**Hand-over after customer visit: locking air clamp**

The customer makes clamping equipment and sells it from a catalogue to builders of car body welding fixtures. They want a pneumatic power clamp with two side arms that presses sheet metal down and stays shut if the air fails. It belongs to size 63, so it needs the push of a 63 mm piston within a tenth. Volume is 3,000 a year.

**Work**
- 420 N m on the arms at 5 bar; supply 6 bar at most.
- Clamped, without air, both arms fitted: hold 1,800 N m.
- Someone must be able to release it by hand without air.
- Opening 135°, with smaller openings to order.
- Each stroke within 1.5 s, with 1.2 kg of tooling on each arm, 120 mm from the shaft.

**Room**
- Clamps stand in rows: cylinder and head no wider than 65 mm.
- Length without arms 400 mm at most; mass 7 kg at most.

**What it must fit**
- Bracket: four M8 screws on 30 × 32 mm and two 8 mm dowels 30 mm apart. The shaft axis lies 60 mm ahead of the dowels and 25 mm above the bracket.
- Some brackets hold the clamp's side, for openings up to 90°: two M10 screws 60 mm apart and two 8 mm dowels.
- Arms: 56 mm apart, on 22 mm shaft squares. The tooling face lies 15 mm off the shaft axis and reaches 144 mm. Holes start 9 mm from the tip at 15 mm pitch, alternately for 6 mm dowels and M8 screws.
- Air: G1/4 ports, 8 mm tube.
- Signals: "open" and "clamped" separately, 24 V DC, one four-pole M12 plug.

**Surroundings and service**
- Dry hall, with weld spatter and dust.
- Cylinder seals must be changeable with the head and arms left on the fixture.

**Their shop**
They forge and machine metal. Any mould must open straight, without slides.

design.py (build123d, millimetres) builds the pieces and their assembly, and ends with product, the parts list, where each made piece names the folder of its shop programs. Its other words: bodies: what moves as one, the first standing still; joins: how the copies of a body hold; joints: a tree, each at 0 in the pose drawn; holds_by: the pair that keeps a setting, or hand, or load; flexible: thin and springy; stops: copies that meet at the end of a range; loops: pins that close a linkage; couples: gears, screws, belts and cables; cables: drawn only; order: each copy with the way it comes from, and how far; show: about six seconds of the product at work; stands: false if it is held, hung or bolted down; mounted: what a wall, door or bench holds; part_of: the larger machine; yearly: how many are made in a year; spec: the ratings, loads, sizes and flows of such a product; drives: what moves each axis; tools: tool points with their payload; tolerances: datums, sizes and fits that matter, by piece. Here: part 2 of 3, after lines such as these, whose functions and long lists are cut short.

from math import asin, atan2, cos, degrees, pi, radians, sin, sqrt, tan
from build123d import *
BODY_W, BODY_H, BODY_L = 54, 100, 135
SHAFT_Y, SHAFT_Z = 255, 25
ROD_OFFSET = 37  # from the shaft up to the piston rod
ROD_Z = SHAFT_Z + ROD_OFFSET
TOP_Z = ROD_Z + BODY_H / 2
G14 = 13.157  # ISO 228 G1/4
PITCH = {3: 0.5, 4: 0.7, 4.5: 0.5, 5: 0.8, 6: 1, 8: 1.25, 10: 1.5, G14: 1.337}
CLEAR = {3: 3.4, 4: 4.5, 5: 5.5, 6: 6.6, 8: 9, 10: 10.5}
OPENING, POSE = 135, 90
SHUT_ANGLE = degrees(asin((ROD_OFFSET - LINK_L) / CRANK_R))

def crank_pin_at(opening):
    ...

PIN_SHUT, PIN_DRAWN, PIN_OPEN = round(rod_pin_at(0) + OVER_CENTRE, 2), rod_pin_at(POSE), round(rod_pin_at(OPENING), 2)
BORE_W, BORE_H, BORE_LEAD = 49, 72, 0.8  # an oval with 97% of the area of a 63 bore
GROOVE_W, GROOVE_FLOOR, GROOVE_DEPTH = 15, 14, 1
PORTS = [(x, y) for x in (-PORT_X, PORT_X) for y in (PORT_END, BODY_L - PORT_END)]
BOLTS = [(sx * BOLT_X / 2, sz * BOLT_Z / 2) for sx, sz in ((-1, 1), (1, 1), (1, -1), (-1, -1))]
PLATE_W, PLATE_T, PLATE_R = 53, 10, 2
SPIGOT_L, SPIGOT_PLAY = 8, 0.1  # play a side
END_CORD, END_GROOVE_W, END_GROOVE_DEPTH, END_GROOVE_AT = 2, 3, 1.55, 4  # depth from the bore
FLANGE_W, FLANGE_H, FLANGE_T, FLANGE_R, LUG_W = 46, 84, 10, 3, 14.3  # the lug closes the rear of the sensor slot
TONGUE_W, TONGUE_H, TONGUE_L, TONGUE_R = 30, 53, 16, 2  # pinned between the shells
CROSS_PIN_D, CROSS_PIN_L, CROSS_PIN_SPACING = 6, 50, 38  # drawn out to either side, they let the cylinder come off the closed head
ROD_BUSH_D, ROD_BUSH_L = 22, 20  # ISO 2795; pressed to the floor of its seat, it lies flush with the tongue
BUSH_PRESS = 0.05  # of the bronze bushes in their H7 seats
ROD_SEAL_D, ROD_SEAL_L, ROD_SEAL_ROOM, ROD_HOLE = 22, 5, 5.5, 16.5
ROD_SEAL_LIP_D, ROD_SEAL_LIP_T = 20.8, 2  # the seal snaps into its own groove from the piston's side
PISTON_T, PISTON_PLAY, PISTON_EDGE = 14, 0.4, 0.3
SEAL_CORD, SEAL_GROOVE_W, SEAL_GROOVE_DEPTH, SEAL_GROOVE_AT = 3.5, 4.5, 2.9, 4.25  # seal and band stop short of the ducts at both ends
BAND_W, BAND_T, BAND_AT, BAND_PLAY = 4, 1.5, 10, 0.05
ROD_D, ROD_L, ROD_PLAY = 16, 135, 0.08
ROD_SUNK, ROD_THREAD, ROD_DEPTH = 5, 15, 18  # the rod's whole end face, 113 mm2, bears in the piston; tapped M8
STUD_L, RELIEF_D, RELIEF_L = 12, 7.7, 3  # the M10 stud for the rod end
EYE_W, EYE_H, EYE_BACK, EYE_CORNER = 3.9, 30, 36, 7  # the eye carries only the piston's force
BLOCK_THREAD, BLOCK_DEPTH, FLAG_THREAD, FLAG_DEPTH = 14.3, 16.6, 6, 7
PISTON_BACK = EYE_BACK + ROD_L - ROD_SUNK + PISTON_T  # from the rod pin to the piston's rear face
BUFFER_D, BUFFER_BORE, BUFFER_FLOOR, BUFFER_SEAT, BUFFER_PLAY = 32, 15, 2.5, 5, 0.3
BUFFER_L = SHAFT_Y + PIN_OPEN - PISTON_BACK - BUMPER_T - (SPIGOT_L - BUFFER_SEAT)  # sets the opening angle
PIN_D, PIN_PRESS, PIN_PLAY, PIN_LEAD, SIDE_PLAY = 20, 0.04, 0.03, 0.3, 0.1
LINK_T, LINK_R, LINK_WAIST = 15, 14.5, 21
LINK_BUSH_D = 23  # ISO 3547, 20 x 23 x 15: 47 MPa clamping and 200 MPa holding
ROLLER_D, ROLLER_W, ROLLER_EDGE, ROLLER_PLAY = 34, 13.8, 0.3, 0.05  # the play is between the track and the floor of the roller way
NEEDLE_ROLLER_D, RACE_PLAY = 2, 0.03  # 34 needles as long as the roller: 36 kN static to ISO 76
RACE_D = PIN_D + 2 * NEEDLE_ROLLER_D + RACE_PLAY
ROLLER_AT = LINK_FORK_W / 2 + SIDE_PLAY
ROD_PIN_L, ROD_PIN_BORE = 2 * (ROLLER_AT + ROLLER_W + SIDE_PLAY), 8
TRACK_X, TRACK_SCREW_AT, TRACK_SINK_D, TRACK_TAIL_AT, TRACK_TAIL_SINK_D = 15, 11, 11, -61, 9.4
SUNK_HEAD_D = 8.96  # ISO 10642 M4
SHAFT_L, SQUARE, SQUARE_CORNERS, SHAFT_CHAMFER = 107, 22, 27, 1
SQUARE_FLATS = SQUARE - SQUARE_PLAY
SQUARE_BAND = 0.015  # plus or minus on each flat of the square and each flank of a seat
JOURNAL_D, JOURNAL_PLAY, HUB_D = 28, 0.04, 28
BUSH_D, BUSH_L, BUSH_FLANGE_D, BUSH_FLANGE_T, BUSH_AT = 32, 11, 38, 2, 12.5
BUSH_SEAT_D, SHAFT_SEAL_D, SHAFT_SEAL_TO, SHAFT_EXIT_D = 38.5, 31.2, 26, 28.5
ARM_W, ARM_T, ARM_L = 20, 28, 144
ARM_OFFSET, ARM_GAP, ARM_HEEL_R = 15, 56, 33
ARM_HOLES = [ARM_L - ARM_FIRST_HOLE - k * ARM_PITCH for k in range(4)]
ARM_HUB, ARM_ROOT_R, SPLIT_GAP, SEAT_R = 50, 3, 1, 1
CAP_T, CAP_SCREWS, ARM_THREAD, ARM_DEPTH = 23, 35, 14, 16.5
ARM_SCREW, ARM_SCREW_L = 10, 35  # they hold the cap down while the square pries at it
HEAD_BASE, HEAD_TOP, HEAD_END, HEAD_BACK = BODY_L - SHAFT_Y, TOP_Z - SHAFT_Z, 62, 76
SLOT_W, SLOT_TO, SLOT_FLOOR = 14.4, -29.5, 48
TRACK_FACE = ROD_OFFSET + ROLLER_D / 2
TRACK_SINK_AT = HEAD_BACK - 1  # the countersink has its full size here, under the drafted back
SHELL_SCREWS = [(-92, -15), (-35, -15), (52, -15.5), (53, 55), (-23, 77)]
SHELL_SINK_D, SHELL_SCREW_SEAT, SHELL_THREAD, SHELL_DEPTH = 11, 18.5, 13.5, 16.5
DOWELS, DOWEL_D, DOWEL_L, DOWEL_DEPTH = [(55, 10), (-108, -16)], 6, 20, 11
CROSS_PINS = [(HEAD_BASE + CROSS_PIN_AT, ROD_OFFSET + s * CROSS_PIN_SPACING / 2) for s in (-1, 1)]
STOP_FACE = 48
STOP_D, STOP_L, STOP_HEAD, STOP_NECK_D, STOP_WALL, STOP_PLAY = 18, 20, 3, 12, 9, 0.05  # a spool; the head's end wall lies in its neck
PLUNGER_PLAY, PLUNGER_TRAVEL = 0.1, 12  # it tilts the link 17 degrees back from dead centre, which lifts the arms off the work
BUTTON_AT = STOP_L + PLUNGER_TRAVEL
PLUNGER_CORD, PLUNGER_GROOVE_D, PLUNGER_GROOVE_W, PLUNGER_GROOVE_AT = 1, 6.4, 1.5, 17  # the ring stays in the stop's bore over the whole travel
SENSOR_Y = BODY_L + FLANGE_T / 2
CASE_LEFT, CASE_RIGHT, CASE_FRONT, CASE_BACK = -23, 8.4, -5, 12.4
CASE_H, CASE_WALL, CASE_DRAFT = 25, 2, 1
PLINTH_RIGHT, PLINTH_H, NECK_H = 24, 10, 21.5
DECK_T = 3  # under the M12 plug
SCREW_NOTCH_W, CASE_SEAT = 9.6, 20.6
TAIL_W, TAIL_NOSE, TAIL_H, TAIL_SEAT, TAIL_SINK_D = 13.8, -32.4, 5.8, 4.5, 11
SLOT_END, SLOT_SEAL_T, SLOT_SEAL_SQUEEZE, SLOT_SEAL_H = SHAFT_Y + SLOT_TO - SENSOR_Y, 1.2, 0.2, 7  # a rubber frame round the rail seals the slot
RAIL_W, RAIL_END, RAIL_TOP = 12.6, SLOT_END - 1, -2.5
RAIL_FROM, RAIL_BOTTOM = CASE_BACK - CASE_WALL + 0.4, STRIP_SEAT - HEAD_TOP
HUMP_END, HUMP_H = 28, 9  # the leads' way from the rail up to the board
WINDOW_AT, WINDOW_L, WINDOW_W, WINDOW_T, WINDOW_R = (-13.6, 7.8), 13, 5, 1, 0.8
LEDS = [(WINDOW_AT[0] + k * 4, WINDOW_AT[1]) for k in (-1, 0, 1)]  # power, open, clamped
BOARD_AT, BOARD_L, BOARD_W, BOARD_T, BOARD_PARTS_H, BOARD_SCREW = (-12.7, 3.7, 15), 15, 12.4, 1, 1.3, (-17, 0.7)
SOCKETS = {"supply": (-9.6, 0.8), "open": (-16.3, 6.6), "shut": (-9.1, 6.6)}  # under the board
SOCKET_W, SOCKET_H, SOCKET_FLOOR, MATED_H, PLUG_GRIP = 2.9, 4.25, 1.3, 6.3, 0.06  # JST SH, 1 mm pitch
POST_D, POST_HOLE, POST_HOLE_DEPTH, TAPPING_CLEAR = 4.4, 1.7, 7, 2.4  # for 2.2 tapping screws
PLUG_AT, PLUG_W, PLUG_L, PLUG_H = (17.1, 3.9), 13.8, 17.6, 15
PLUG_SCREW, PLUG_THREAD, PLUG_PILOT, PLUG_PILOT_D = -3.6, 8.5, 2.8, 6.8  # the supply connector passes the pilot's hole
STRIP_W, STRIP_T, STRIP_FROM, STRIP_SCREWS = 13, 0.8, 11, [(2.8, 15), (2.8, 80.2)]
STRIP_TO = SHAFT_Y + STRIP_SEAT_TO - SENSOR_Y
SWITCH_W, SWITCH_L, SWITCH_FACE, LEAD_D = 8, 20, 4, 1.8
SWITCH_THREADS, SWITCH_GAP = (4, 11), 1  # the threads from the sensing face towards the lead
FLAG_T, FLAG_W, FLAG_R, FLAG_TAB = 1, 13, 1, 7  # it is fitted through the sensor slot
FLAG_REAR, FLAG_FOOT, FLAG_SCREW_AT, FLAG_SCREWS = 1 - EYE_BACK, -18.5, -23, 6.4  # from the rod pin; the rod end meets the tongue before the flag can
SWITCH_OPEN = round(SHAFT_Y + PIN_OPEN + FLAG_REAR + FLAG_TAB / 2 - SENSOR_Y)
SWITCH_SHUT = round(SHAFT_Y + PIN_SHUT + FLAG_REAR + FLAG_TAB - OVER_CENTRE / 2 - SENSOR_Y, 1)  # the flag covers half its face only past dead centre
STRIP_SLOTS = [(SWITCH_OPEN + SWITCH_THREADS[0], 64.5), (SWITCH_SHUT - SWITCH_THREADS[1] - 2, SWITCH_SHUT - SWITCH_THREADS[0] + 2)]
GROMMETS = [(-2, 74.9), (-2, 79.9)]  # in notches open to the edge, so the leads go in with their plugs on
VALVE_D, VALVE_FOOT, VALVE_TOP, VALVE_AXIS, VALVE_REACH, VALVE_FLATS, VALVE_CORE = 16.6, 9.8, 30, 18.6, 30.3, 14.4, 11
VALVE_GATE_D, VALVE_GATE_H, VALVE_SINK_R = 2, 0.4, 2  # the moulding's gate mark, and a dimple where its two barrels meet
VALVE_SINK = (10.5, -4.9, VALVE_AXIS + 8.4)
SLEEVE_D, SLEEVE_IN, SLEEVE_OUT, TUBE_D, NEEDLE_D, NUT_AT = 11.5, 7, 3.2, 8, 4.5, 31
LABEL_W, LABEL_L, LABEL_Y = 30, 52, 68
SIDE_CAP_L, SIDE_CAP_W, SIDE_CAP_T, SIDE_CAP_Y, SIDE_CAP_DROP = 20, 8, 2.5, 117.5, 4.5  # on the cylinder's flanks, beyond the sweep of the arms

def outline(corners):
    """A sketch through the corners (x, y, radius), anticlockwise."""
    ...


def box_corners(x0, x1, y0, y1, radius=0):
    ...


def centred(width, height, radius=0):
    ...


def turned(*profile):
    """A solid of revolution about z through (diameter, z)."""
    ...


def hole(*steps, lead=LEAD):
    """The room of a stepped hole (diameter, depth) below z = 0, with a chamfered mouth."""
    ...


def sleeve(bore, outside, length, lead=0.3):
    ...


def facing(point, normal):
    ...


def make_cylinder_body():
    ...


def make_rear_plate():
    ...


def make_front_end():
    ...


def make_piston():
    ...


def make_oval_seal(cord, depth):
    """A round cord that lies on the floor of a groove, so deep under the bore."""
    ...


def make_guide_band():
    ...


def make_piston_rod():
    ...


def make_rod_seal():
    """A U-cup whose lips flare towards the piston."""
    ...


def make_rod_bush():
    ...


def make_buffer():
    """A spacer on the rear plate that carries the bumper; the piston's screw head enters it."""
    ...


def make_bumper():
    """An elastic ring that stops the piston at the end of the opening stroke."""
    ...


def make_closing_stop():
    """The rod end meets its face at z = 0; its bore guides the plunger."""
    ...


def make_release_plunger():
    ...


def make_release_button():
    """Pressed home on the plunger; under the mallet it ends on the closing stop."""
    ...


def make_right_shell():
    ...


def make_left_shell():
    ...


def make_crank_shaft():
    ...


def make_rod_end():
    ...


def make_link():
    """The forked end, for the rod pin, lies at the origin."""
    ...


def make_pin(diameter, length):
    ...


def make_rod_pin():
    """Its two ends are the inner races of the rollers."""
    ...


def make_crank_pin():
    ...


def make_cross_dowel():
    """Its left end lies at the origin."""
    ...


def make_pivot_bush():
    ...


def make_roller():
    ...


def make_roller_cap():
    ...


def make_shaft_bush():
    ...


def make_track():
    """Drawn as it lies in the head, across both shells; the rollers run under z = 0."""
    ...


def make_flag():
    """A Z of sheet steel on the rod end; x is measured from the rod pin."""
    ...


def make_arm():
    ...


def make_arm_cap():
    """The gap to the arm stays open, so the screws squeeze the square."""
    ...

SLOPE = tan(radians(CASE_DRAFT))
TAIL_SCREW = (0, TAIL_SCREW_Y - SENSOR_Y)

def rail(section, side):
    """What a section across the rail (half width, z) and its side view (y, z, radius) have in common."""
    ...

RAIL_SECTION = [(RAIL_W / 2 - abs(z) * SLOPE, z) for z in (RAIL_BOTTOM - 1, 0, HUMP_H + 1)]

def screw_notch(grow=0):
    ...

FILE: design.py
def housing_skin():
    """The outside of the sensor housing; the mould parts at z = 0."""
    tail = [(-TAIL_W / 2, TAIL_NOSE, 5.5), (TAIL_W / 2, TAIL_NOSE, 5.5), (TAIL_W / 2, CASE_FRONT + 1, 0), (-TAIL_W / 2, CASE_FRONT + 1, 0)]
    with BuildPart() as skin:
        extrude(outline(box_corners(CASE_LEFT, CASE_RIGHT, CASE_FRONT, CASE_BACK, 1.5)), CASE_H, taper=CASE_DRAFT)
        fillet(skin.edges().group_by(Axis.Z)[-1], 0.5)
        extrude(outline(box_corners(0, PLINTH_RIGHT, CASE_FRONT, CASE_BACK, 1)), PLINTH_H, taper=CASE_DRAFT)
        with BuildSketch(Plane.XY.offset(PLINTH_H)):
            add(outline(box_corners(CASE_RIGHT - CASE_WALL, PLUG_AT[0] - PLUG_W / 2 - 0.1, CASE_FRONT + 3, CASE_BACK - 3)))
        extrude(amount=NECK_H - PLINTH_H, taper=CASE_DRAFT)
        extrude(outline(tail), TAIL_H, taper=CASE_DRAFT)
        extrude(outline([(x, min(y, CASE_FRONT - 0.3), r) for x, y, r in tail]), -GROOVE_DEPTH)
        add(rail(RAIL_SECTION, [(RAIL_FROM - RAIL_BOTTOM * SLOPE, RAIL_BOTTOM, 0), (RAIL_END + RAIL_BOTTOM * SLOPE, RAIL_BOTTOM, 0), (RAIL_END + RAIL_TOP * SLOPE, RAIL_TOP, 0),
                                (HUMP_END + 4, RAIL_TOP, 0), (HUMP_END - 4, HUMP_H, 3), (RAIL_FROM, HUMP_H, 0), (RAIL_FROM, 0, 0)]))
        with BuildSketch(Plane.XY.offset(CASE_H)):
            add(screw_notch())
        extrude(amount=CASE_SEAT - CASE_H, taper=CASE_DRAFT, mode=Mode.SUBTRACT)
        with Locations((*TAIL_SCREW, TAIL_H)):
            add(hole((TAIL_SINK_D, TAIL_H - TAIL_SEAT), lead=0), mode=Mode.SUBTRACT)
        with Locations((*WINDOW_AT, CASE_H)):
            Box(WINDOW_L + 0.3, WINDOW_W + 0.3, 2 * WINDOW_T - 0.6, mode=Mode.SUBTRACT)
    return skin.part


def post(height):
    """A screw post that hangs down to z = 0."""
    return turned((POST_HOLE + 0.06, 0), (POST_D, 0), (POST_D + height * SLOPE * 1.2, height), (0, height), (0, POST_HOLE_DEPTH), (POST_HOLE - 0.08, POST_HOLE_DEPTH))


def housing_room():
    wall, floor = CASE_WALL, RAIL_BOTTOM - 1
    with BuildPart() as room:
        extrude(outline(box_corners(CASE_LEFT + wall, CASE_RIGHT - wall, CASE_FRONT + wall, CASE_BACK - wall, 0.8)), CASE_H - wall, taper=CASE_DRAFT)
        with BuildSketch(Plane.XY.offset(CASE_H)):
            add(screw_notch(wall - 0.2))
        extrude(amount=CASE_SEAT - wall - CASE_H, taper=CASE_DRAFT, mode=Mode.SUBTRACT)
        extrude(outline(box_corners(0, PLINTH_RIGHT - wall, CASE_FRONT + wall, CASE_BACK - wall, 0.8)), PLINTH_H - DECK_T, taper=CASE_DRAFT)
        with BuildSketch(Plane.XY.offset(CASE_SEAT)):
            add(screw_notch(-0.2))
        extrude(amount=-CASE_SEAT, taper=CASE_DRAFT / 2, mode=Mode.SUBTRACT)
        add(rail([(RAIL_W / 2 - wall - (z + 10) * SLOPE, z) for z in (floor, HUMP_H)],
                 [(CASE_BACK - 4, floor, 0), (RAIL_END - wall, floor, 0), (RAIL_END - wall - 0.3, RAIL_TOP - wall, 0), (HUMP_END + 2.8, RAIL_TOP - wall, 0),
                  (HUMP_END - 5.2, HUMP_H - wall, 1), (CASE_BACK - 4, HUMP_H - wall, 0)]))
        with BuildSketch(Plane.XY.offset(-GROOVE_DEPTH)):
            add(outline(box_corners(wall - TAIL_W / 2, TAIL_W / 2 - wall, TAIL_SCREW[1] + 4.5, CASE_FRONT - 1.5, 1)))
        extrude(amount=GROOVE_DEPTH + TAIL_H - wall, taper=CASE_DRAFT)
        with Locations((*BOARD_SCREW, BOARD_AT[2] + BOARD_T)):
            add(post(CASE_H - BOARD_AT[2] - BOARD_T), mode=Mode.SUBTRACT)
        with Locations(*[(*at, RAIL_BOTTOM) for at in STRIP_SCREWS]):
            add(post(HUMP_H - RAIL_BOTTOM), mode=Mode.SUBTRACT)
    return room.part


def make_sensor_housing():
    with BuildPart() as housing:
        add(housing_skin())
        add(housing_room(), mode=Mode.SUBTRACT)
        Cone(CLEAR[5] / 2 + 0.2, CLEAR[5] / 2, CASE_SEAT, align=(Align.CENTER, Align.CENTER, Align.MIN), mode=Mode.SUBTRACT)
        with Locations((*TAIL_SCREW, -GROOVE_DEPTH)):
            Cone(CLEAR[5] / 2 + 0.1, CLEAR[5] / 2, GROOVE_DEPTH + TAIL_SEAT, align=(Align.CENTER, Align.CENTER, Align.MIN), mode=Mode.SUBTRACT)
        with Locations(*[(*at, CASE_H) for at in LEDS]):
            Hole(1.25, CASE_WALL + 0.5)
        for along, diameter in ((PLUG_SCREW, CLEAR[3]), (PLUG_PILOT, PLUG_PILOT_D + 0.2)):
            with Locations((PLUG_AT[0], PLUG_AT[1] + along, PLINTH_H)):
                add(hole((diameter, DECK_T + 0.5), lead=0.3), mode=Mode.SUBTRACT)
    return housing.part


def make_led_window():
    with BuildPart() as window:
        extrude(outline(centred(WINDOW_L, WINDOW_W, WINDOW_R)), WINDOW_T)
    return window.part


def make_sensor_board():
    with BuildPart() as board:
        extrude(outline(centred(BOARD_L, BOARD_W)), BOARD_T)
        with Locations((BOARD_SCREW[0] - BOARD_AT[0], BOARD_SCREW[1] - BOARD_AT[1])):
            Hole(TAPPING_CLEAR / 2)
    return board.part


def make_slot_seal():
    """Glued round the rail; it presses on the walls of the slot and on the lug of the front end."""
    outer, front = SLOT_W / 2 + SLOT_SEAL_SQUEEZE, SLOT_END + SLOT_SEAL_SQUEEZE
    with BuildPart() as seal:
        extrude(outline(box_corners(-outer, outer, FLANGE_T / 2 - SLOT_SEAL_SQUEEZE, front, 0.3)), -SLOT_SEAL_H)
        extrude(outline(box_corners(SLOT_SEAL_T - outer, outer - SLOT_SEAL_T, RAIL_FROM, front - SLOT_SEAL_T)), -SLOT_SEAL_H, mode=Mode.SUBTRACT)
        extrude(outline(box_corners(-SLOT_W, SLOT_W, HUMP_END + 4, 2 * front)), RAIL_TOP, mode=Mode.SUBTRACT)
    return seal.part


NOTCH_R = CLEAR[3] / 2
STRIP = [*box_corners(-STRIP_W / 2, STRIP_W / 2, STRIP_FROM, STRIP_TO, 2)[1:],
         *[corner for x, y in reversed(GROMMETS) for corner in ((-STRIP_W / 2, y + NOTCH_R, 0), (x + NOTCH_R, y + NOTCH_R, NOTCH_R - 0.1),
                                                                (x + NOTCH_R, y - NOTCH_R, NOTCH_R - 0.1), (-STRIP_W / 2, y - NOTCH_R, 0))],
         (-STRIP_W / 2, STRIP_FROM, 2)]


def make_carrier_strip():
    with BuildPart() as strip:
        extrude(outline(STRIP), STRIP_T)
        with BuildSketch():
            for start, end in STRIP_SLOTS:
                with Locations((0, (start + end) / 2)):
                    SlotCenterToCenter(end - start, CLEAR[3], rotation=90)
        extrude(amount=STRIP_T, mode=Mode.SUBTRACT)
        with Locations(*STRIP_SCREWS):
            Hole(TAPPING_CLEAR / 2)
    return strip.part


# Bought parts

def make_potting():
    """Clear resin fills the case up to its rim, round the board, its plugs and the screw heads."""
    board_x, board_y, board_z = BOARD_AT
    with BuildPart() as resin:
        add(housing_room())
        extrude(outline(box_corners(CASE_LEFT, PLINTH_RIGHT, CASE_FRONT, RAIL_END)), CASE_H, mode=Mode.INTERSECT)
        with Locations((board_x, board_y, board_z)):
            Box(BOARD_L, BOARD_W, BOARD_T + BOARD_PARTS_H, align=(Align.CENTER, Align.CENTER, Align.MIN), mode=Mode.SUBTRACT)
        for name, at in SOCKETS.items():
            with Locations((*at, board_z)):
                Box(6 if name == "supply" else 5, SOCKET_W, MATED_H, align=(Align.CENTER, Align.CENTER, Align.MAX), mode=Mode.SUBTRACT)
        with Locations((*BOARD_SCREW, board_z)):
            add(turned((0, -1.8), (4.2, -1.8), (4.2, CASE_H), (0, CASE_H)), mode=Mode.SUBTRACT)
        with Locations((PLUG_AT[0], PLUG_AT[1] + PLUG_SCREW, PLINTH_H - DECK_T)):
            add(hole((5.7, 1.65), lead=0), mode=Mode.SUBTRACT)
    return resin.solids().sort_by(SortBy.VOLUME)[-1]


def make_switch():
    """It hangs under z = 0, with its sensing face on the z axis and its lead towards +y."""
    with BuildPart() as switch:
        extrude(outline(box_corners(-SWITCH_W / 2, SWITCH_W / 2, -SWITCH_FACE, SWITCH_L - SWITCH_FACE, 0.5)), -SWITCH_W)
        with Locations(*[(0, y) for y in SWITCH_THREADS]):
            Hole(1.5, 5.5)
        with Locations((0, 0, -SWITCH_W)):
            add(make_ring(5.4, 6, 0.2), mode=Mode.SUBTRACT)
    return switch.part


def make_grommet():
    flange = CLEAR[3] + 1.4
    return turned((LEAD_D + 0.2, -0.7), (flange, -0.7), (flange, 0), (CLEAR[3], 0), (CLEAR[3], STRIP_T), (flange, STRIP_T), (flange, STRIP_T + 0.7), (LEAD_D + 0.2, STRIP_T + 0.7))


def plug_section(poles, grip=0):
    """Two ribs off its middle key the plug."""
    with BuildSketch() as section:
        Rectangle(poles + 1, 1.9 + grip)
        with Locations((0, 0.5)):
            Rectangle(poles + 1.5, 0.5)
    return section.sketch


def make_socket(poles):
    with BuildPart() as socket:
        extrude(outline(centred(poles + 2, SOCKET_W)), SOCKET_H)
        extrude(Plane.XY.offset(SOCKET_FLOOR) * plug_section(poles), SOCKET_H, mode=Mode.SUBTRACT)
    return socket.part


def make_lead_plug(poles):
    with BuildPart() as plug:
        extrude(Plane.XY.offset(SOCKET_FLOOR) * plug_section(poles, PLUG_GRIP), SOCKET_H - SOCKET_FLOOR)
        extrude(Plane.XY.offset(SOCKET_H) * outline(centred(poles + 2, SOCKET_W)), MATED_H - SOCKET_H)
    return plug.part


def crests(root, crest, start, pitch, turns):
    return [p for k in range(turns) for p in ((root, start + k * pitch), (crest, start + (k + 0.4) * pitch), (crest, start + (k + 0.6) * pitch))]


M12_FLOOR, M12_TOP = 23, 32


def make_m12_plug():
    """Four poles, A-coded, to IEC 61076-2-101."""
    with BuildPart() as plug:
        extrude(outline(centred(PLUG_W, PLUG_L, 0.8)), PLUG_H)
        fillet(plug.edges().group_by(Axis.Z)[-1], 0.4)
        add(turned((0, PLUG_H), (12.6, PLUG_H), *crests(11, 12, M12_FLOOR, 1, 7), (10.4, M12_TOP - 1.7), (10.4, M12_TOP), (8.4, M12_TOP), (8.4, M12_FLOOR), (0, M12_FLOOR)))
        with Locations((2.9, 2.9, M12_FLOOR)):
            Cylinder(0.7, 8, align=(Align.CENTER, Align.CENTER, Align.MIN))
        with Locations((0, 0, M12_FLOOR)), PolarLocations(2.5, 4):
            Hole(0.5, 4)
        with Locations((0, PLUG_PILOT)):
            add(turned((0, 0), (PLUG_PILOT_D, 0), (PLUG_PILOT_D, -1), (PLUG_PILOT_D - 0.6, -1.3), (0, -1.3)))
        with Locations((0, PLUG_SCREW)):
            Hole(1.5, PLUG_THREAD)
        with Locations(facing((-1, -PLUG_L / 2, PLUG_H - 3), (0, -1, 0))):
            Hole(0.5, 1.5)
    return plug.part


def make_m12_contact():
    return turned((0, -4), (1, -4), (1, 6.2), (0.4, 6.8), (0, 6.8))


def knurled(diameter, ribs):
    with BuildSketch() as shape:
        Polygon(*[Vector(diameter / 2 - 0.3 * (k % 2), 0).rotate(Axis.Z, 180 * k / ribs) for k in range(2 * ribs)], align=None)
    return shape.sketch


def make_valve_stem():
    with BuildPart() as stem:
        with BuildSketch(Plane.XY.offset(1)):
            RegularPolygon(17 / 2, 6, major_radius=False, rotation=30)
        extrude(amount=6)
        add(turned((0, 1), (18, 1), (19.4, 1.5), (19.4, 6.2), (16.8, 7), (0, 7)), mode=Mode.INTERSECT)
        add(turned((0, -8), (G14 - 1.6, -8), (G14, -7.2), (G14, 2), (VALVE_D, 2), (VALVE_D, VALVE_FOOT), (VALVE_CORE, VALVE_FOOT), (VALVE_CORE, VALVE_TOP),
                   (VALVE_CORE + 1.5, VALVE_TOP), (VALVE_CORE + 1.5, NUT_AT), (0, NUT_AT)))
        add(turned((0, -8), (7, -8), (7, VALVE_AXIS + 4), (NEEDLE_D, VALVE_AXIS + 4), (NEEDLE_D, NUT_AT), (0, NUT_AT)), mode=Mode.SUBTRACT)
        with Locations(facing((VALVE_CORE / 2, 0, VALVE_AXIS), (1, 0, 0))):
            Hole(2.75, VALVE_CORE / 2)
    return stem.part


def make_valve_body():
    with BuildPart() as body:
        with BuildSketch(Plane.YZ):
            with Locations((0, VALVE_AXIS)):
                Circle(VALVE_D / 2 - 0.1)
                Rectangle(VALVE_FLATS, VALVE_D, mode=Mode.INTERSECT)
        extrude(amount=VALVE_REACH)
        add(turned((0, VALVE_FOOT), (VALVE_D, VALVE_FOOT), (VALVE_D, VALVE_TOP - 0.5), (VALVE_D - 1, VALVE_TOP), (0, VALVE_TOP)))
        Hole(VALVE_CORE / 2)
        with Locations(facing((-VALVE_D / 2, 0, VALVE_AXIS), (-1, 0, 0))):
            Cylinder(VALVE_GATE_D / 2, 2 * VALVE_GATE_H)
        with Locations(VALVE_SINK):
            Sphere(VALVE_SINK_R, mode=Mode.SUBTRACT)
        with Locations(facing((VALVE_REACH, 0, VALVE_AXIS), (1, 0, 0))):
            add(hole((SLEEVE_D, SLEEVE_IN), (TUBE_D, 14), (5.5, VALVE_REACH), lead=0), mode=Mode.SUBTRACT)
    return body.part


def make_valve_needle():
    with BuildPart() as needle:
        with BuildSketch(Plane.XY.offset(39)):
            add(knurled(9.7, 30))
        extrude(amount=5.2)
        add(turned((0, 39), (9, 39), (10, 39.5), (10, 43.6), (8.8, 44.2), (0, 44.2)), mode=Mode.INTERSECT)
        with Locations((0, 0, 44.2)):
            Box(12, 0.8, 2, rotation=(0, 0, -22), mode=Mode.SUBTRACT)
        add(turned((0, VALVE_AXIS + 1), (1.5, VALVE_AXIS + 1), (NEEDLE_D, VALVE_AXIS + 4), (NEEDLE_D, 39), (0, 39)))
    return needle.part


def make_valve_lock_nut():
    with BuildPart() as nut:
        extrude(knurled(13.5, 44), 3.6)
        with Locations((0, 0, 3.6)):
            add(hole((9.6, 1.4), (NEEDLE_D, 3.6), lead=0.3), mode=Mode.SUBTRACT)
    return nut.part


def make_valve_sleeve():
    return turned((TUBE_D, -SLEEVE_IN), (SLEEVE_D, -SLEEVE_IN), (SLEEVE_D, 0), (14, 0), (14, 0.6), (SLEEVE_D, 0.6), (SLEEVE_D, 1.5), (SLEEVE_D - 0.6, 1.7),
                  (SLEEVE_D, 1.9), (SLEEVE_D, 2.7), (9.4, 2.7), (9.4, -2), (10.4, -2), (10.4, -3), (TUBE_D, -3))


def make_valve_collar():
    return turned((TUBE_D, -3), (10.4, -3), (10.4, -2), (9.4, -2), (9.4, SLEEVE_OUT), (13.8, SLEEVE_OUT), (13.8, SLEEVE_OUT + 1.6), (13, SLEEVE_OUT + 2), (TUBE_D, SLEEVE_OUT + 2))


def make_port_plug():
    with BuildPart() as plug:
        add(turned((0, -6.4), (G14 - 1.6, -6.4), (G14, -5.6), (G14, -0.2), *crests(11.7, G14, 0.4, PITCH[G14], 2), (11.9, 3.2), (11.2, 3.6), (0, 3.6)))
        with BuildSketch(Plane.XY.offset(3.6)):
            RegularPolygon(6.35 / 2, 6, major_radius=False, rotation=35)
        extrude(amount=-5, mode=Mode.SUBTRACT)
    return plug.part


def make_side_cap():
    with BuildPart() as cap:
        with BuildSketch():
            SlotOverall(SIDE_CAP_L, SIDE_CAP_W)
        extrude(amount=SIDE_CAP_T)
        fillet(cap.edges().group_by(Axis.Z)[-1], 0.6)
    return cap.part


def make_type_plate():
    with BuildPart() as foil:
        extrude(outline(centred(LABEL_W, LABEL_L, 3)), 0.2)
    return foil.part


def make_needle_set():
    return sleeve(PIN_D + RACE_PLAY, RACE_D, ROLLER_W, 0.2)


def make_link_bush():
    return sleeve(PIN_D, LINK_BUSH_D + BUSH_PRESS, LINK_T, PIN_LEAD)


def make_ring(bore, outside, length):
    return turned((bore, 0), (outside, 0), (outside, length), (bore, length))


def make_o_ring(bore, cord):
    with BuildPart() as ring:
        Torus((bore + cord) / 2, cord / 2)
    return ring.part


def socket_screw(size, length, head, key, socket_depth):
    top = head[-1][1]
    with BuildPart() as screw:
        add(turned((0, -length), (0.8 * size, -length), (size, 0.1 * size - length), *head, (0, top)))
        with BuildSketch(Plane.XY.offset(top)):
            RegularPolygon(key / 2, 6, major_radius=False)
        extrude(amount=-socket_depth, mode=Mode.SUBTRACT)
    return screw.part


def make_cap_screw(size, length):
    """ISO 4762."""
    head, key = {5: (8.5, 4), 6: (10, 5), 8: (13, 6), 10: (16, 8)}[size]
    return socket_screw(size, length, [(size, 0), (head, 0), (head, 0.9 * size), (0.9 * head, size)], key, 0.55 * size)


def make_button_screw(size, length):
    """ISO 7380."""
    head, height, key = {3: (5.7, 1.65, 2), 5: (9.5, 2.75, 3)}[size]
    return socket_screw(size, length, [(size, 0), (head, 0), (head, 0.15 * height), (0.91 * head, 0.4 * height), (0.45 * head, height)], key, 0.6 * height)


def make_track_screw(length):
    """ISO 10642 M4."""
    return socket_screw(4, length, [(4, (4 - SUNK_HEAD_D) / 2), (SUNK_HEAD_D, 0)], 2.5, 1.5)


def make_tapping_screw():
    with BuildPart() as screw:
        add(turned((0, -6.5), (0.4, -6.5), (2.2, -4.7), (2.2, 0), (4.2, 0), (4.2, 1), (2.8, 1.8), (0, 1.8)))
        with Locations((0, 0, 1.8)):
            Box(2.2, 0.5, 2, mode=Mode.SUBTRACT)
            Box(0.5, 2.2, 2, mode=Mode.SUBTRACT)
    return screw.part


# Places in the product

def on_rod(y, x=0, above=0):
    """z along the rod, towards the head."""
    return Plane(origin=(x, y, ROD_Z + above), x_dir=(-1, 0, 0), z_dir=(0, 1, 0)).location


def in_head(x=0, ahead=0, above=0, turn=0):
    """z along the shaft, to the right."""
    return Plane(origin=(x, SHAFT_Y + ahead, SHAFT_Z + above), x_dir=(0, 1, 0), z_dir=(1, 0, 0)).location * Rot(0, 0, turn)


def sensor_point(x=0, y=0, z=0):
    return [x, SENSOR_Y + y, TOP_Z + z]


def on_sensor(*point):
    return Location(tuple(sensor_point(*point)))


FLIP = Rot(180, 0, 0)
SIDES = ((-1, FLIP), (1, Rot(0, 0, 0)))  # left and right, each with z pointing outwards
ROD_PIN, CRANK_PIN = (PIN_DRAWN, ROD_OFFSET), crank_pin_at(POSE)
LINK_ANGLE = degrees(atan2(CRANK_PIN[1] - ROD_PIN[1], CRANK_PIN[0] - ROD_PIN[0]))
PISTON_Y = SHAFT_Y + PIN_DRAWN - PISTON_BACK
BUSH_Y = BODY_L + FLANGE_T + TONGUE_L - ROD_BUSH_L
STOP_Y = SHAFT_Y + STOP_FACE
ARM_X = (ARM_GAP + ARM_W) / 2
STRIP_Z = RAIL_BOTTOM - STRIP_T
VALVES = [Location((x, y, TOP_Z)) for x, y in PORTS[:2]]

if __name__ == "__main__":
    end_seal = make_oval_seal(END_CORD, END_GROOVE_DEPTH)
    arm, arm_cap, switch, end_screw = make_arm(), make_arm_cap(), make_switch(), make_cap_screw(6, 20)
    assembly = Compound(children=[
        in_head() * make_left_shell(),  # Left shell-1
        in_head() * make_right_shell(),  # Right shell-1
        *[in_head(SHELL_SCREW_SEAT, *at) * make_cap_screw(6, 30) for at in SHELL_SCREWS],  # Shell screw
        *[in_head(-DOWEL_L / 2, *at) * make_pin(DOWEL_D, DOWEL_L) for at in DOWELS],  # Shell dowel
        *[in_head(-CROSS_PIN_L / 2, *at) * make_cross_dowel() for at in CROSS_PINS],  # Cross dowel
        *[in_head(s * BUSH_AT) * out * make_shaft_bush() for s, out in SIDES],  # Shaft bush
        *[in_head(s * (BUSH_AT + BUSH_L + SHAFT_SEAL_TO) / 2) * make_o_ring(JOURNAL_D, 2) for s in (-1, 1)],  # Shaft seal
        Location((0, SHAFT_Y, SHAFT_Z + TRACK_FACE)) * make_track(),  # Track-1
        *[Location((s * TRACK_X, SHAFT_Y + TRACK_SCREW_AT, SHAFT_Z + TRACK_SINK_AT - (TRACK_SINK_D - SUNK_HEAD_D) / 2)) * make_track_screw(16) for s in (-1, 1)],  # Track screw
        *[Location((s * TRACK_X, SHAFT_Y + TRACK_TAIL_AT, TOP_Z - (TRACK_TAIL_SINK_D - SUNK_HEAD_D) / 2)) * make_track_screw(30) for s in (-1, 1)],  # Long track screw
        on_rod(STOP_Y) * make_closing_stop(),  # Closing stop-1
        on_rod(STOP_Y) * make_release_plunger(),  # Release plunger-1
        on_rod(STOP_Y + PLUNGER_GROOVE_AT) * make_o_ring(PLUNGER_GROOVE_D, PLUNGER_CORD),  # Plunger seal-1
        on_rod(STOP_Y + BUTTON_AT) * make_release_button(),  # Release button-1
        *[in_head(s * BODY_W / 2, SIDE_CAP_Y - SHAFT_Y, HEAD_TOP - SIDE_CAP_DROP) * out * make_side_cap() for s, out in SIDES],  # Side cap
        on_rod(0) * make_cylinder_body(),  # Cylinder body-1
        on_rod(0) * make_rear_plate(),  # Rear plate-1
        on_rod(BODY_L) * make_front_end(),  # Front end-1
        *[on_rod(y) * end_seal for y in (END_GROOVE_AT, BODY_L - END_GROOVE_AT)],  # End seal
        *[on_rod(-PLATE_T, *at) * FLIP * end_screw for at in BOLTS],  # Rear screw
        *[on_rod(BODY_L + FLANGE_T, *at) * end_screw for at in BOLTS],  # Front screw
        on_rod(SPIGOT_L - BUFFER_SEAT) * make_buffer(),  # Buffer-1
        on_rod(SPIGOT_L - BUFFER_SEAT + BUFFER_FLOOR) * make_button_screw(5, 10),  # Buffer screw-1
        on_rod(SPIGOT_L - BUFFER_SEAT + BUFFER_L) * make_bumper(),  # Bumper-1
        on_rod(BUSH_Y) * make_rod_bush(),  # Rod bush-1

        on_rod(BODY_L - SPIGOT_L + ROD_SEAL_LIP_T + ROD_SEAL_ROOM - ROD_SEAL_L) * make_rod_seal(),  # Rod seal-1
        on_rod(PISTON_Y) * make_piston(),  # Piston-1
        on_rod(PISTON_Y + SEAL_GROOVE_AT) * make_oval_seal(SEAL_CORD, SEAL_GROOVE_DEPTH),  # Piston seal-1
        on_rod(PISTON_Y + BAND_AT) * make_guide_band(),  # Guide band-1
        on_rod(PISTON_Y - 1) * make_ring(8.2, 14, 1),  # Sealing washer-1
        on_rod(PISTON_Y - 1) * FLIP * make_cap_screw(8, 20),  # Piston screw-1
        on_rod(PISTON_Y + PISTON_T - ROD_SUNK) * make_piston_rod(),  # Piston rod-1
        in_head(0, *ROD_PIN) * make_rod_end(),  # Rod end-1
        in_head(0, PIN_DRAWN, ROD_OFFSET + EYE_H / 2) * make_flag(),  # Flag-1
        *[Location((s * FLAG_SCREWS / 2, SHAFT_Y + PIN_DRAWN + FLAG_SCREW_AT, ROD_Z + EYE_H / 2 + FLAG_T)) * make_button_screw(3, 6) for s in (-1, 1)],  # Flag screw
        in_head(-EYE_W / 2, *ROD_PIN) * make_pivot_bush(),  # Pivot bush-1
        in_head(0, *ROD_PIN) * make_rod_pin(),  # Rod pin-1
        in_head(0, *CRANK_PIN) * make_crank_pin(),  # Crank pin-1
        in_head(0, *ROD_PIN, LINK_ANGLE) * make_link(),  # Link-1
        in_head(-LINK_T / 2, *CRANK_PIN) * make_link_bush(),  # Link bush-1
        *[in_head(s * ROLLER_AT, *ROD_PIN) * out * make_roller() for s, out in SIDES],  # Roller
        *[in_head(s * ROLLER_AT, *ROD_PIN) * out * make_needle_set() for s, out in SIDES],  # Needle set
        *[in_head(s * ROD_PIN_L / 2, *ROD_PIN) * out * make_roller_cap() for s, out in SIDES],  # Roller cap
        in_head(turn=SHUT_ANGLE + POSE) * make_crank_shaft(),  # Crank shaft-1
        *[in_head(s * ARM_X) * arm for s in (-1, 1)],  # Arm
        *[in_head(s * ARM_X) * arm_cap for s in (-1, 1)],  # Arm cap
        *[facing((s * ARM_X, SHAFT_Y + SPLIT_GAP / 2 + CAP_T, SHAFT_Z + t * CAP_SCREWS / 2), (0, 1, 0)) * make_cap_screw(ARM_SCREW, ARM_SCREW_L) for s in (-1, 1) for t in (-1, 1)],  # Arm screw
        *[at * make_valve_stem() for at in VALVES],  # Valve stem
        *[at * make_ring(G14, 19, 1) for at in VALVES],  # Valve gasket
        *[at * make_valve_body() for at in VALVES],  # Valve body
        *[at * make_valve_needle() for at in VALVES],  # Valve needle
        *[at * Pos(0, 0, NUT_AT) * make_valve_lock_nut() for at in VALVES],  # Valve lock nut
        *[at * facing((VALVE_REACH, 0, VALVE_AXIS), (1, 0, 0)) * make_valve_sleeve() for at in VALVES],  # Valve sleeve
        *[at * facing((VALVE_REACH, 0, VALVE_AXIS), (1, 0, 0)) * make_valve_collar() for at in VALVES],  # Valve collar
        *[Location((x, y, TOP_Z)) * make_port_plug() for x, y in PORTS[2:]],  # Port plug
        Location((0, LABEL_Y, TOP_Z)) * make_type_plate(),  # Type plate-1
        on_sensor() * make_sensor_housing(),  # Sensor housing-1
        on_sensor() * make_potting(),  # Potting-1
        on_sensor() * make_slot_seal(),  # Slot seal-1
        on_sensor(0, 0, CASE_SEAT) * make_cap_screw(5, 30),  # Cartridge screw-1
        on_sensor(*TAIL_SCREW, TAIL_SEAT) * make_cap_screw(5, 12),  # Tail screw-1
        on_sensor(*WINDOW_AT, CASE_H - WINDOW_T + 0.3) * make_led_window(),  # LED window-1
        on_sensor(*BOARD_AT) * make_sensor_board(),  # Sensor board-1
        on_sensor(*SOCKETS["supply"], BOARD_AT[2]) * FLIP * make_socket(4),  # Supply socket-1
        on_sensor(*SOCKETS["supply"], BOARD_AT[2]) * FLIP * make_lead_plug(4),  # Supply connector-1
        *[on_sensor(*SOCKETS[name], BOARD_AT[2]) * FLIP * make_socket(3) for name in ("open", "shut")],  # Signal socket
        *[on_sensor(*SOCKETS[name], BOARD_AT[2]) * FLIP * make_lead_plug(3) for name in ("open", "shut")],  # Signal connector
        on_sensor(*BOARD_SCREW, BOARD_AT[2]) * FLIP * make_tapping_screw(),  # Board screw-1
        on_sensor(*PLUG_AT, PLINTH_H) * make_m12_plug(),  # M12 plug-1
        *[on_sensor(*PLUG_AT, PLINTH_H + M12_FLOOR) * at * make_m12_contact() for at in PolarLocations(2.5, 4)],  # M12 contact
        on_sensor(PLUG_AT[0], PLUG_AT[1] + PLUG_SCREW, PLINTH_H - DECK_T) * FLIP * make_button_screw(3, 10),  # Plug screw-1
        on_sensor(0, 0, STRIP_Z) * make_carrier_strip(),  # Carrier strip-1
        *[on_sensor(*at, STRIP_Z) * make_grommet() for at in GROMMETS],  # Grommet
        *[on_sensor(*at, STRIP_Z) * FLIP * make_tapping_screw() for at in STRIP_SCREWS],  # Strip screw
        on_sensor(0, SWITCH_OPEN, STRIP_Z) * switch,  # Proximity switch-1
        on_sensor(0, SWITCH_SHUT, STRIP_Z) * Rot(0, 0, 180) * switch,  # Proximity switch-2
        *[on_sensor(0, at + way * y, RAIL_BOTTOM) * make_button_screw(3, 5) for at, way in ((SWITCH_OPEN, 1), (SWITCH_SHUT, -1)) for y in SWITCH_THREADS],  # Switch screw
    ])


def copies(name, count):
    return [f"{name}-{k + 1}" for k in range(count)]


def made(name, material, finish, **more):
    return {name: {"folder": name.lower().replace(" ", "_"), "material": material, "finish": finish, **more}}


def thread(male, size, start, end):
    return {"male": male, "d": size, "pitch": PITCH[size], "from": start, "to": end}


def put(names, way=None, travel=0, **more):
    return {"put": [names] if isinstance(names, str) else names, **({"from": way, "travel": travel} if way else {}), **more}


def cable(diameter, colour, *points):
    return {"d": diameter, "finish": f"{colour} plastic", "through": [["frame", sensor_point(*at), way] for at, way in points]}


LEFT, RIGHT, REAR, AHEAD, BELOW, ABOVE = [-1, 0, 0], [1, 0, 0], [0, -1, 0], [0, 1, 0], [0, 0, -1], [0, 0, 1]
TO_SHUT, TO_OPEN = PIN_SHUT - PIN_DRAWN, PIN_OPEN - PIN_DRAWN
PISTON_AREA = pi * BORE_W**2 / 4 + BORE_W * (BORE_H - BORE_W)
TOOL_POINTS = [[s * ARM_X, SHAFT_Y - ARM_OFFSET, SHAFT_Z + ARM_HOLES[1]] for s in (-1, 1)]
FLAT_POINTS = [[SQUARE_FLATS / 2 * cos(radians(90 * k - SHUT_ANGLE)), SQUARE_FLATS / 2 * sin(radians(90 * k - SHUT_ANGLE)), s * ARM_X] for k in range(4) for s in (-1, 1)]
FLANK_POINTS = {name: [[way * SQUARE / 4, s * SQUARE / 2, 0] for s in (-1, 1)] for name, way in (("Arm", -1), ("Arm cap", 1))}
THROTTLE = "one-way flow control valve, elbow, G1/4 to 8 mm tube, exhaust throttled, 10 bar"
VALVE_PARTS = ("Valve stem", "Valve gasket", "Valve body", "Valve needle", "Valve lock nut", "Valve sleeve", "Valve collar")
M12 = "M12 x 1 plug block, 4 poles, A-coded, 30 V 4 A, with four wires"
BOARD_SOCKETS, LEAD_PLUGS = [[f"Supply {part}-1", *copies(f"Signal {part}", 2)] for part in ("socket", "connector")]
LEAD_Z, RAIL_Z, PLUGS_Z = STRIP_Z - 5.5, RAIL_BOTTOM + 6, BOARD_AT[2] - MATED_H

product = {
    "name": "Pneumatic toggle-lock power clamp, size 63",
    "yearly": 3000,
    "pieces": {
        **made("Left shell", "aluminium 7075-T6", "anodised aluminium"),
        **made("Right shell", "aluminium 7075-T6", "anodised aluminium"),
        **made("Cylinder body", "aluminium 6063-T6", "anodised aluminium"),
        **made("Rear plate", "aluminium 6061-T6", "#2d2e2a anodised"),
        **made("Front end", "aluminium 6061-T6", "aluminium"),
        **made("Cross dowel", "alloy steel 42CrMo4", "steel"),
        **made("Piston", "aluminium 6061-T6", "aluminium"),
        **made("Piston rod", "steel C45", "chrome", threads=[thread(True, 10, [0, 0, ROD_L + 3], [0, 0, ROD_L + STUD_L])]),
        **made("Rod end", "alloy steel 42CrMo4", "blackened steel", threads=[thread(False, 10, [-EYE_BACK, 0, 0], [BLOCK_THREAD - EYE_BACK, 0, 0])]),
        **made("Buffer", "PA6", "#e8e2cf plastic"),
        **made("Bumper", "TPU", "#c9792b rubber"),
        **made("Flag", "steel DC01", "zinc steel"),
        **made("Link", "steel C45", "blackened steel"),
        **made("Rod pin", "bearing steel 100Cr6", "steel"),
        **made("Crank pin", "bearing steel 100Cr6", "steel"),
        **made("Pivot bush", "phosphor bronze", "bronze"),
        **made("Roller", "bearing steel 100Cr6", "steel"),
        **made("Roller cap", "alloy steel 42CrMo4", "steel"),
        **made("Shaft bush", "phosphor bronze", "bronze"),
        **made("Track", "case-hardening steel 16MnCr5", "steel"),
        **made("Crank shaft", "alloy steel 42CrMo4", "steel"),
        **made("Closing stop", "case-hardening steel 16MnCr5", "blackened steel"),
        **made("Release plunger", "alloy steel 42CrMo4", "blackened steel"),
        **made("Release button", "alloy steel 42CrMo4", "blackened steel"),
        **made("Arm", "alloy steel 42CrMo4", "blackened steel"),
        **made("Arm cap", "alloy steel 42CrMo4", "blackened steel"),
        **made("Sensor housing", "PA6-GF30", "black plastic"),
        **made("LED window", "acrylic", "clear"),
        **made("Sensor board", "FR4", "green plastic"),
        **made("Slot seal", "rubber NBR", "black rubber"),
        **made("Carrier strip", "stainless spring steel 301", "stainless steel", flexible=True),
        "Shell screw": {"bought": "ISO4762 M6x30"},
        "Rear screw": {"bought": "ISO4762 M6x20", "finish": "zinc steel"},
        "Front screw": {"bought": "ISO4762 M6x20", "finish": "zinc steel"},
        "Piston screw": {"bought": "ISO4762 M8x20"},
        "Arm screw": {"bought": f"ISO4762 M{ARM_SCREW}x{ARM_SCREW_L}", "finish": "blackened steel"},  # class 12.9, tightened in turn to 60 N m
        "Cartridge screw": {"bought": "ISO4762 M5x30", "finish": "stainless steel"},
        "Tail screw": {"bought": "ISO4762 M5x12", "finish": "stainless steel"},
        "Track screw": {"bought": "ISO10642 M4x16", "finish": "zinc steel"},
        "Long track screw": {"bought": "ISO10642 M4x30", "finish": "zinc steel"},
        "Flag screw": {"bought": "ISO7380 M3x6"},
        "Switch screw": {"bought": "ISO7380 M3x5"},
        "Plug screw": {"bought": "ISO7380 M3x10"},
        "Buffer screw": {"bought": "ISO7380 M5x10", "finish": "stainless steel"},
        "Board screw": {"bought": "TAPPING 2.2x6.5"},
        "Strip screw": {"bought": "TAPPING 2.2x6.5"},
        "Shell dowel": {"bought": "ISO2338 6x20"},
        "Shaft seal": {"bought": "ORING 28x2", "material": "rubber NBR"},
        "Plunger seal": {"bought": "ORING 6.4x1", "material": "rubber NBR"},
        "End seal": {"bought": "O-ring of 60 bore and 2 cord, NBR 70, laid round the oval", "material": "rubber NBR", "finish": "black rubber"},
        "Piston seal": {"bought": "O-ring of 57 bore and 3.5 cord, NBR 70, laid round the oval", "material": "rubber NBR", "finish": "black rubber"},
        "Rod seal": {"bought": "pneumatic rod lip seal 16 x 22 x 5, polyurethane", "material": "TPU", "finish": "#2f8f6a rubber"},
        "Guide band": {"bought": "guide strip 4 x 1.5, acetal", "material": "acetal (POM)", "finish": "white plastic", "flexible": True},
        "Sealing washer": {"bought": "copper sealing washer DIN 7603 A 8 x 14", "material": "copper", "finish": "copper"},
        "Rod bush": {"bought": "sintered bronze bush ISO 2795, 16 x 22 x 20", "material": "sintered bronze", "finish": "bronze"},
        "Needle set": {"bought": "full complement of 34 hardened needle rollers DIN 5402, diameter 2, length 13.8", "material": "bearing steel 100Cr6", "finish": "steel", "grams": 12},
        "Link bush": {"bought": "wrapped bush ISO 3547, 20 x 23 x 15, bronze with grease pockets on a steel back, 250 MPa static", "material": "phosphor bronze", "finish": "bronze"},
        "Potting": {"bought": "clear two-part polyurethane potting resin", "material": "resin", "finish": "clear"},
        "Valve stem": {"bought": THROTTLE, "material": "brass C360", "finish": "nickel",
                       "threads": [thread(True, G14, [0, 0, 0], [0, 0, -8]), thread(False, NEEDLE_D, [0, 0, NUT_AT], [0, 0, VALVE_AXIS + 4])]},
        "Valve gasket": {"bought": THROTTLE, "material": "PA6", "finish": "#77756a plastic"},
        "Valve body": {"bought": THROTTLE, "material": "PBT-GF30", "finish": "black plastic"},
        "Valve needle": {"bought": THROTTLE, "material": "brass C360", "finish": "nickel", "threads": [thread(True, NEEDLE_D, [0, 0, 39], [0, 0, VALVE_AXIS + 4])]},
        "Valve lock nut": {"bought": THROTTLE, "material": "brass C360", "finish": "nickel", "threads": [thread(False, NEEDLE_D, [0, 0, 0], [0, 0, 2.2])]},
        "Valve sleeve": {"bought": THROTTLE, "material": "brass C360", "finish": "nickel"},
        "Valve collar": {"bought": THROTTLE, "material": "acetal (POM)", "finish": "#3c82dc plastic"},
        "Port plug": {"bought": "hexagon socket taper plug R1/4, with thread sealant", "material": "steel C45", "finish": "steel", "threads": [thread(True, G14, [0, 0, 0], [0, 0, -6.4])]},
        "Side cap": {"bought": "self-adhesive oblong marking cap 20 x 8, blank", "material": "ABS", "finish": "#e9e6cd plastic"},
        "Type plate": {"bought": "self-adhesive aluminium foil label 30 x 52, blank", "material": "aluminium 1050-H14", "finish": "aluminium"},
        "M12 plug": {"bought": M12, "material": "PBT-GF30", "finish": "#6b6c68 plastic", "inside": "black plastic",
                     "threads": [thread(False, 3, [0, PLUG_SCREW, 0], [0, PLUG_SCREW, PLUG_THREAD])]},
        "Supply socket": {"bought": "JST SH header BM04B-SRSS-TB, 50 V 1 A", "material": "PA6", "finish": "#e6dfc8 plastic"},
        "Signal socket": {"bought": "JST SH header BM03B-SRSS-TB, 50 V 1 A", "material": "PA6", "finish": "#e6dfc8 plastic"},
        "Supply connector": {"bought": "JST SH connector SHR-04V-S with crimp terminals", "material": "PBT-GF30", "finish": "white plastic"},
        "Signal connector": {"bought": "JST SH connector SHR-03V-S with crimp terminals", "material": "PBT-GF30", "finish": "white plastic"},
        "Grommet": {"bought": "slit rubber grommet, bore 2, for a 3.4 hole in 0.8 sheet", "material": "rubber NBR", "finish": "black rubber"},
        "M12 contact": {"bought": M12, "material": "brass C360", "finish": "brass"},
        "Proximity switch": {"bought": "inductive proximity sensor 8 x 8 x 20, PNP, 10-30 V 100 mA, range 2 mm, with three-core lead", "finish": "#d9a520 plastic", "grams": 5,
                             "threads": [thread(False, 3, [0, y, 0], [0, y, -5.5]) for y in SWITCH_THREADS]},
    },
    "tolerances": {name: {"features": [{"at": at, "place": SQUARE_BAND} for at in points]} for name, points in {"Crank shaft": FLAT_POINTS, **FLANK_POINTS}.items()},
    "bodies": {
        "frame": ["Left shell-1"],
        "piston": ["Piston-1", "Piston seal-1", "Guide band-1", "Sealing washer-1", "Piston screw-1", "Piston rod-1", "Rod end-1", "Pivot bush-1", "Flag-1", *copies("Flag screw", 2)],
        "links": ["Link-1", "Link bush-1", "Rod pin-1", *copies("Roller cap", 2)],
        "left roller": ["Roller-1", "Needle set-1"],
        "right roller": ["Roller-2", "Needle set-2"],
        "arms": ["Crank shaft-1", "Crank pin-1", *copies("Arm", 2), *copies("Arm cap", 2), *copies("Arm screw", 4)],
        "plunger": ["Release plunger-1", "Plunger seal-1", "Release button-1"],
    },
    "joins": [
        ["Shaft bush-1", "Left shell-1", "press"], ["Shaft bush-2", "Right shell-1", "press"], ["Rod bush-1", "Front end-1", "press"],
        # The shell dowels are only tapped in, m6 in H7; the blind holes of the shells keep them
        *[[dowel, "Left shell-1", "press"] for dowel in copies("Shell dowel", 2)],
        # The cross dowels' holes are reamed H7 through both shells and the front end together
        *[[dowel, piece, "press"] for dowel in copies("Cross dowel", 2) for piece in ("Left shell-1", "Front end-1")],
        ["Pivot bush-1", "Rod end-1", "press"], ["Link bush-1", "Link-1", "press"], ["Rod pin-1", "Link-1", "press"], ["Crank pin-1", "Crank shaft-1", "press"],
        *[[cap, "Rod pin-1", "press"] for cap in copies("Roller cap", 2)], ["Release button-1", "Release plunger-1", "press"], ["Bumper-1", "Buffer-1", "snap"],
        *[[piece, "Cylinder body-1", "glue"] for piece in ("Type plate-1", *copies("Side cap", 2))],
        *[[piece, "Sensor housing-1", "glue"] for piece in ("LED window-1", "Potting-1", "Slot seal-1")],
        *[[contact, "M12 plug-1", "press"] for contact in copies("M12 contact", 4)], *[[f"Valve sleeve-{k}", f"Valve body-{k}", "press"] for k in (1, 2)],
        *[[socket, "Sensor board-1", "solder"] for socket in BOARD_SOCKETS],
        *[[plug, socket, "press"] for plug, socket in zip(LEAD_PLUGS, BOARD_SOCKETS)],  # friction locks
    ],
    "joints": [
        {"name": "stroke", "type": "slide", "on": "frame", "moves": "piston", "at": [0, BUSH_Y + ROD_BUSH_L / 2, ROD_Z], "axis": AHEAD, "range": [TO_OPEN, TO_SHUT]},
        {"name": "rod pin", "type": "hinge", "on": "piston", "moves": "links", "at": [0, SHAFT_Y + PIN_DRAWN, ROD_Z], "axis": RIGHT, "range": [-81, 1]},
        {"name": "swing", "type": "hinge", "on": "frame", "moves": "arms", "at": [0, SHAFT_Y, SHAFT_Z], "axis": RIGHT, "range": [-POSE, OPENING - POSE]},
        {"name": "left roller", "type": "hinge", "on": "piston", "moves": "left roller", "at": [-TRACK_X, SHAFT_Y + PIN_DRAWN, ROD_Z], "axis": RIGHT},
        {"name": "right roller", "type": "hinge", "on": "piston", "moves": "right roller", "at": [TRACK_X, SHAFT_Y + PIN_DRAWN, ROD_Z], "axis": RIGHT},
        {"name": "release", "type": "slide", "on": "frame", "moves": "plunger", "at": [0, STOP_Y + STOP_L / 2, ROD_Z], "axis": REAR, "range": [0, PLUNGER_TRAVEL],
         "holds_by": ["Plunger seal-1", "Closing stop-1"]},
    ],
    # No spring presses the rollers on the track: the link's thrust does, with 7 kN each when clamping; idle, they may slip
    "couples": [{"follows": f"{side} roller", "drive": "stroke", "between": [f"Roller-{k}", "Track-1"], "friction": True} for k, side in ((1, "left"), (2, "right"))],
    "loops": [{"between": ["links", "arms"], "at": [0, SHAFT_Y + CRANK_PIN[0], SHAFT_Z + CRANK_PIN[1]], "axis": RIGHT}],
    "stops": [
        {"joint": "stroke", "at": TO_SHUT, "between": ["Rod end-1", "Closing stop-1"]},
        {"joint": "stroke", "at": TO_OPEN, "between": ["Piston-1", "Bumper-1"]},
        {"joint": "release", "at": 0, "between": ["Release plunger-1", "Closing stop-1"]},
        {"joint": "release", "at": PLUNGER_TRAVEL, "between": ["Release button-1", "Closing stop-1"]},
    ],
    # The piston pushes with 5 bar as rated and 6 bar at most.
    "drives": [{"joint": "stroke", "by": ["Cylinder body-1", "Piston-1"], "rated": round(0.5 * PISTON_AREA), "peak": round(0.6 * PISTON_AREA), "speed": 85}],
    "tools": [{"on": f"Arm-{k + 1}", "at": at, "payload_kg": 1.2} for k, at in enumerate(TOOL_POINTS)],
    # Air: 6 bar at most from the fixture's 5/2 valve; the rear valve clamps, the front one opens. The cell's stop circuit vents it.
    # +24 V (10 to 30 V, 0.25 A) comes from the fixture's controller on pins 1 and 3 of the M12 plug; its brown and blue wires take it to J1 of the board.
    # Open switch: three-core lead to J2; its PNP output (100 mA) lights the yellow LED and leaves by the white wire on pin 2.
    # Clamped switch: three-core lead to J3; its PNP output (100 mA) lights the red LED and leaves by the black wire on pin 4.
    "cables": [
        *[cable(0.8, colour, ((PLUG_AT[0], PLUG_AT[1] + PLUG_PILOT + 0.9 * pole, PLINTH_H - 1.3), BELOW), ((11, 7.2 + 0.9 * pole, 2), LEFT), ((-2, 7.2 + 0.9 * pole, 2), LEFT),
                ((SOCKETS["supply"][0] - pole, SOCKETS["supply"][1] + 3.5, 2.5), [0, -0.95, 0.3]), ((SOCKETS["supply"][0] - pole, SOCKETS["supply"][1], PLUGS_Z), ABOVE))
          for pole, colour in ((1.5, "brown"), (0.5, "white"), (-0.5, "blue"), (-1.5, "black"))],
        cable(LEAD_D, "black", ((0, SWITCH_OPEN + SWITCH_L - SWITCH_FACE, LEAD_Z), AHEAD), ((GROMMETS[0][0], GROMMETS[0][1] - 6, LEAD_Z), AHEAD), ((*GROMMETS[0], RAIL_BOTTOM - 0.4), ABOVE),
              ((-1, GROMMETS[0][1] - 6.5, RAIL_Z), REAR), ((-1, 26, RAIL_Z), REAR), ((-1, 19, -4), ABOVE), ((-1, 13.5, 4.5), [-0.3, -0.95, 0]), ((-8, 7, 4.2), LEFT), ((*SOCKETS["open"], PLUGS_Z), ABOVE)),
        cable(LEAD_D, "black", ((0, SWITCH_SHUT - SWITCH_L + SWITCH_FACE, LEAD_Z), REAR), ((GROMMETS[1][0], GROMMETS[1][1] + 6, LEAD_Z), REAR), ((*GROMMETS[1], RAIL_BOTTOM - 0.4), ABOVE),
              ((-3, GROMMETS[1][1] - 8, RAIL_Z + 3), REAR), ((-3, 26, RAIL_Z + 3), REAR), ((-3, 14, -1), [0, -0.7, 0.7]), ((*SOCKETS["shut"], PLUGS_Z), ABOVE)),
    ],
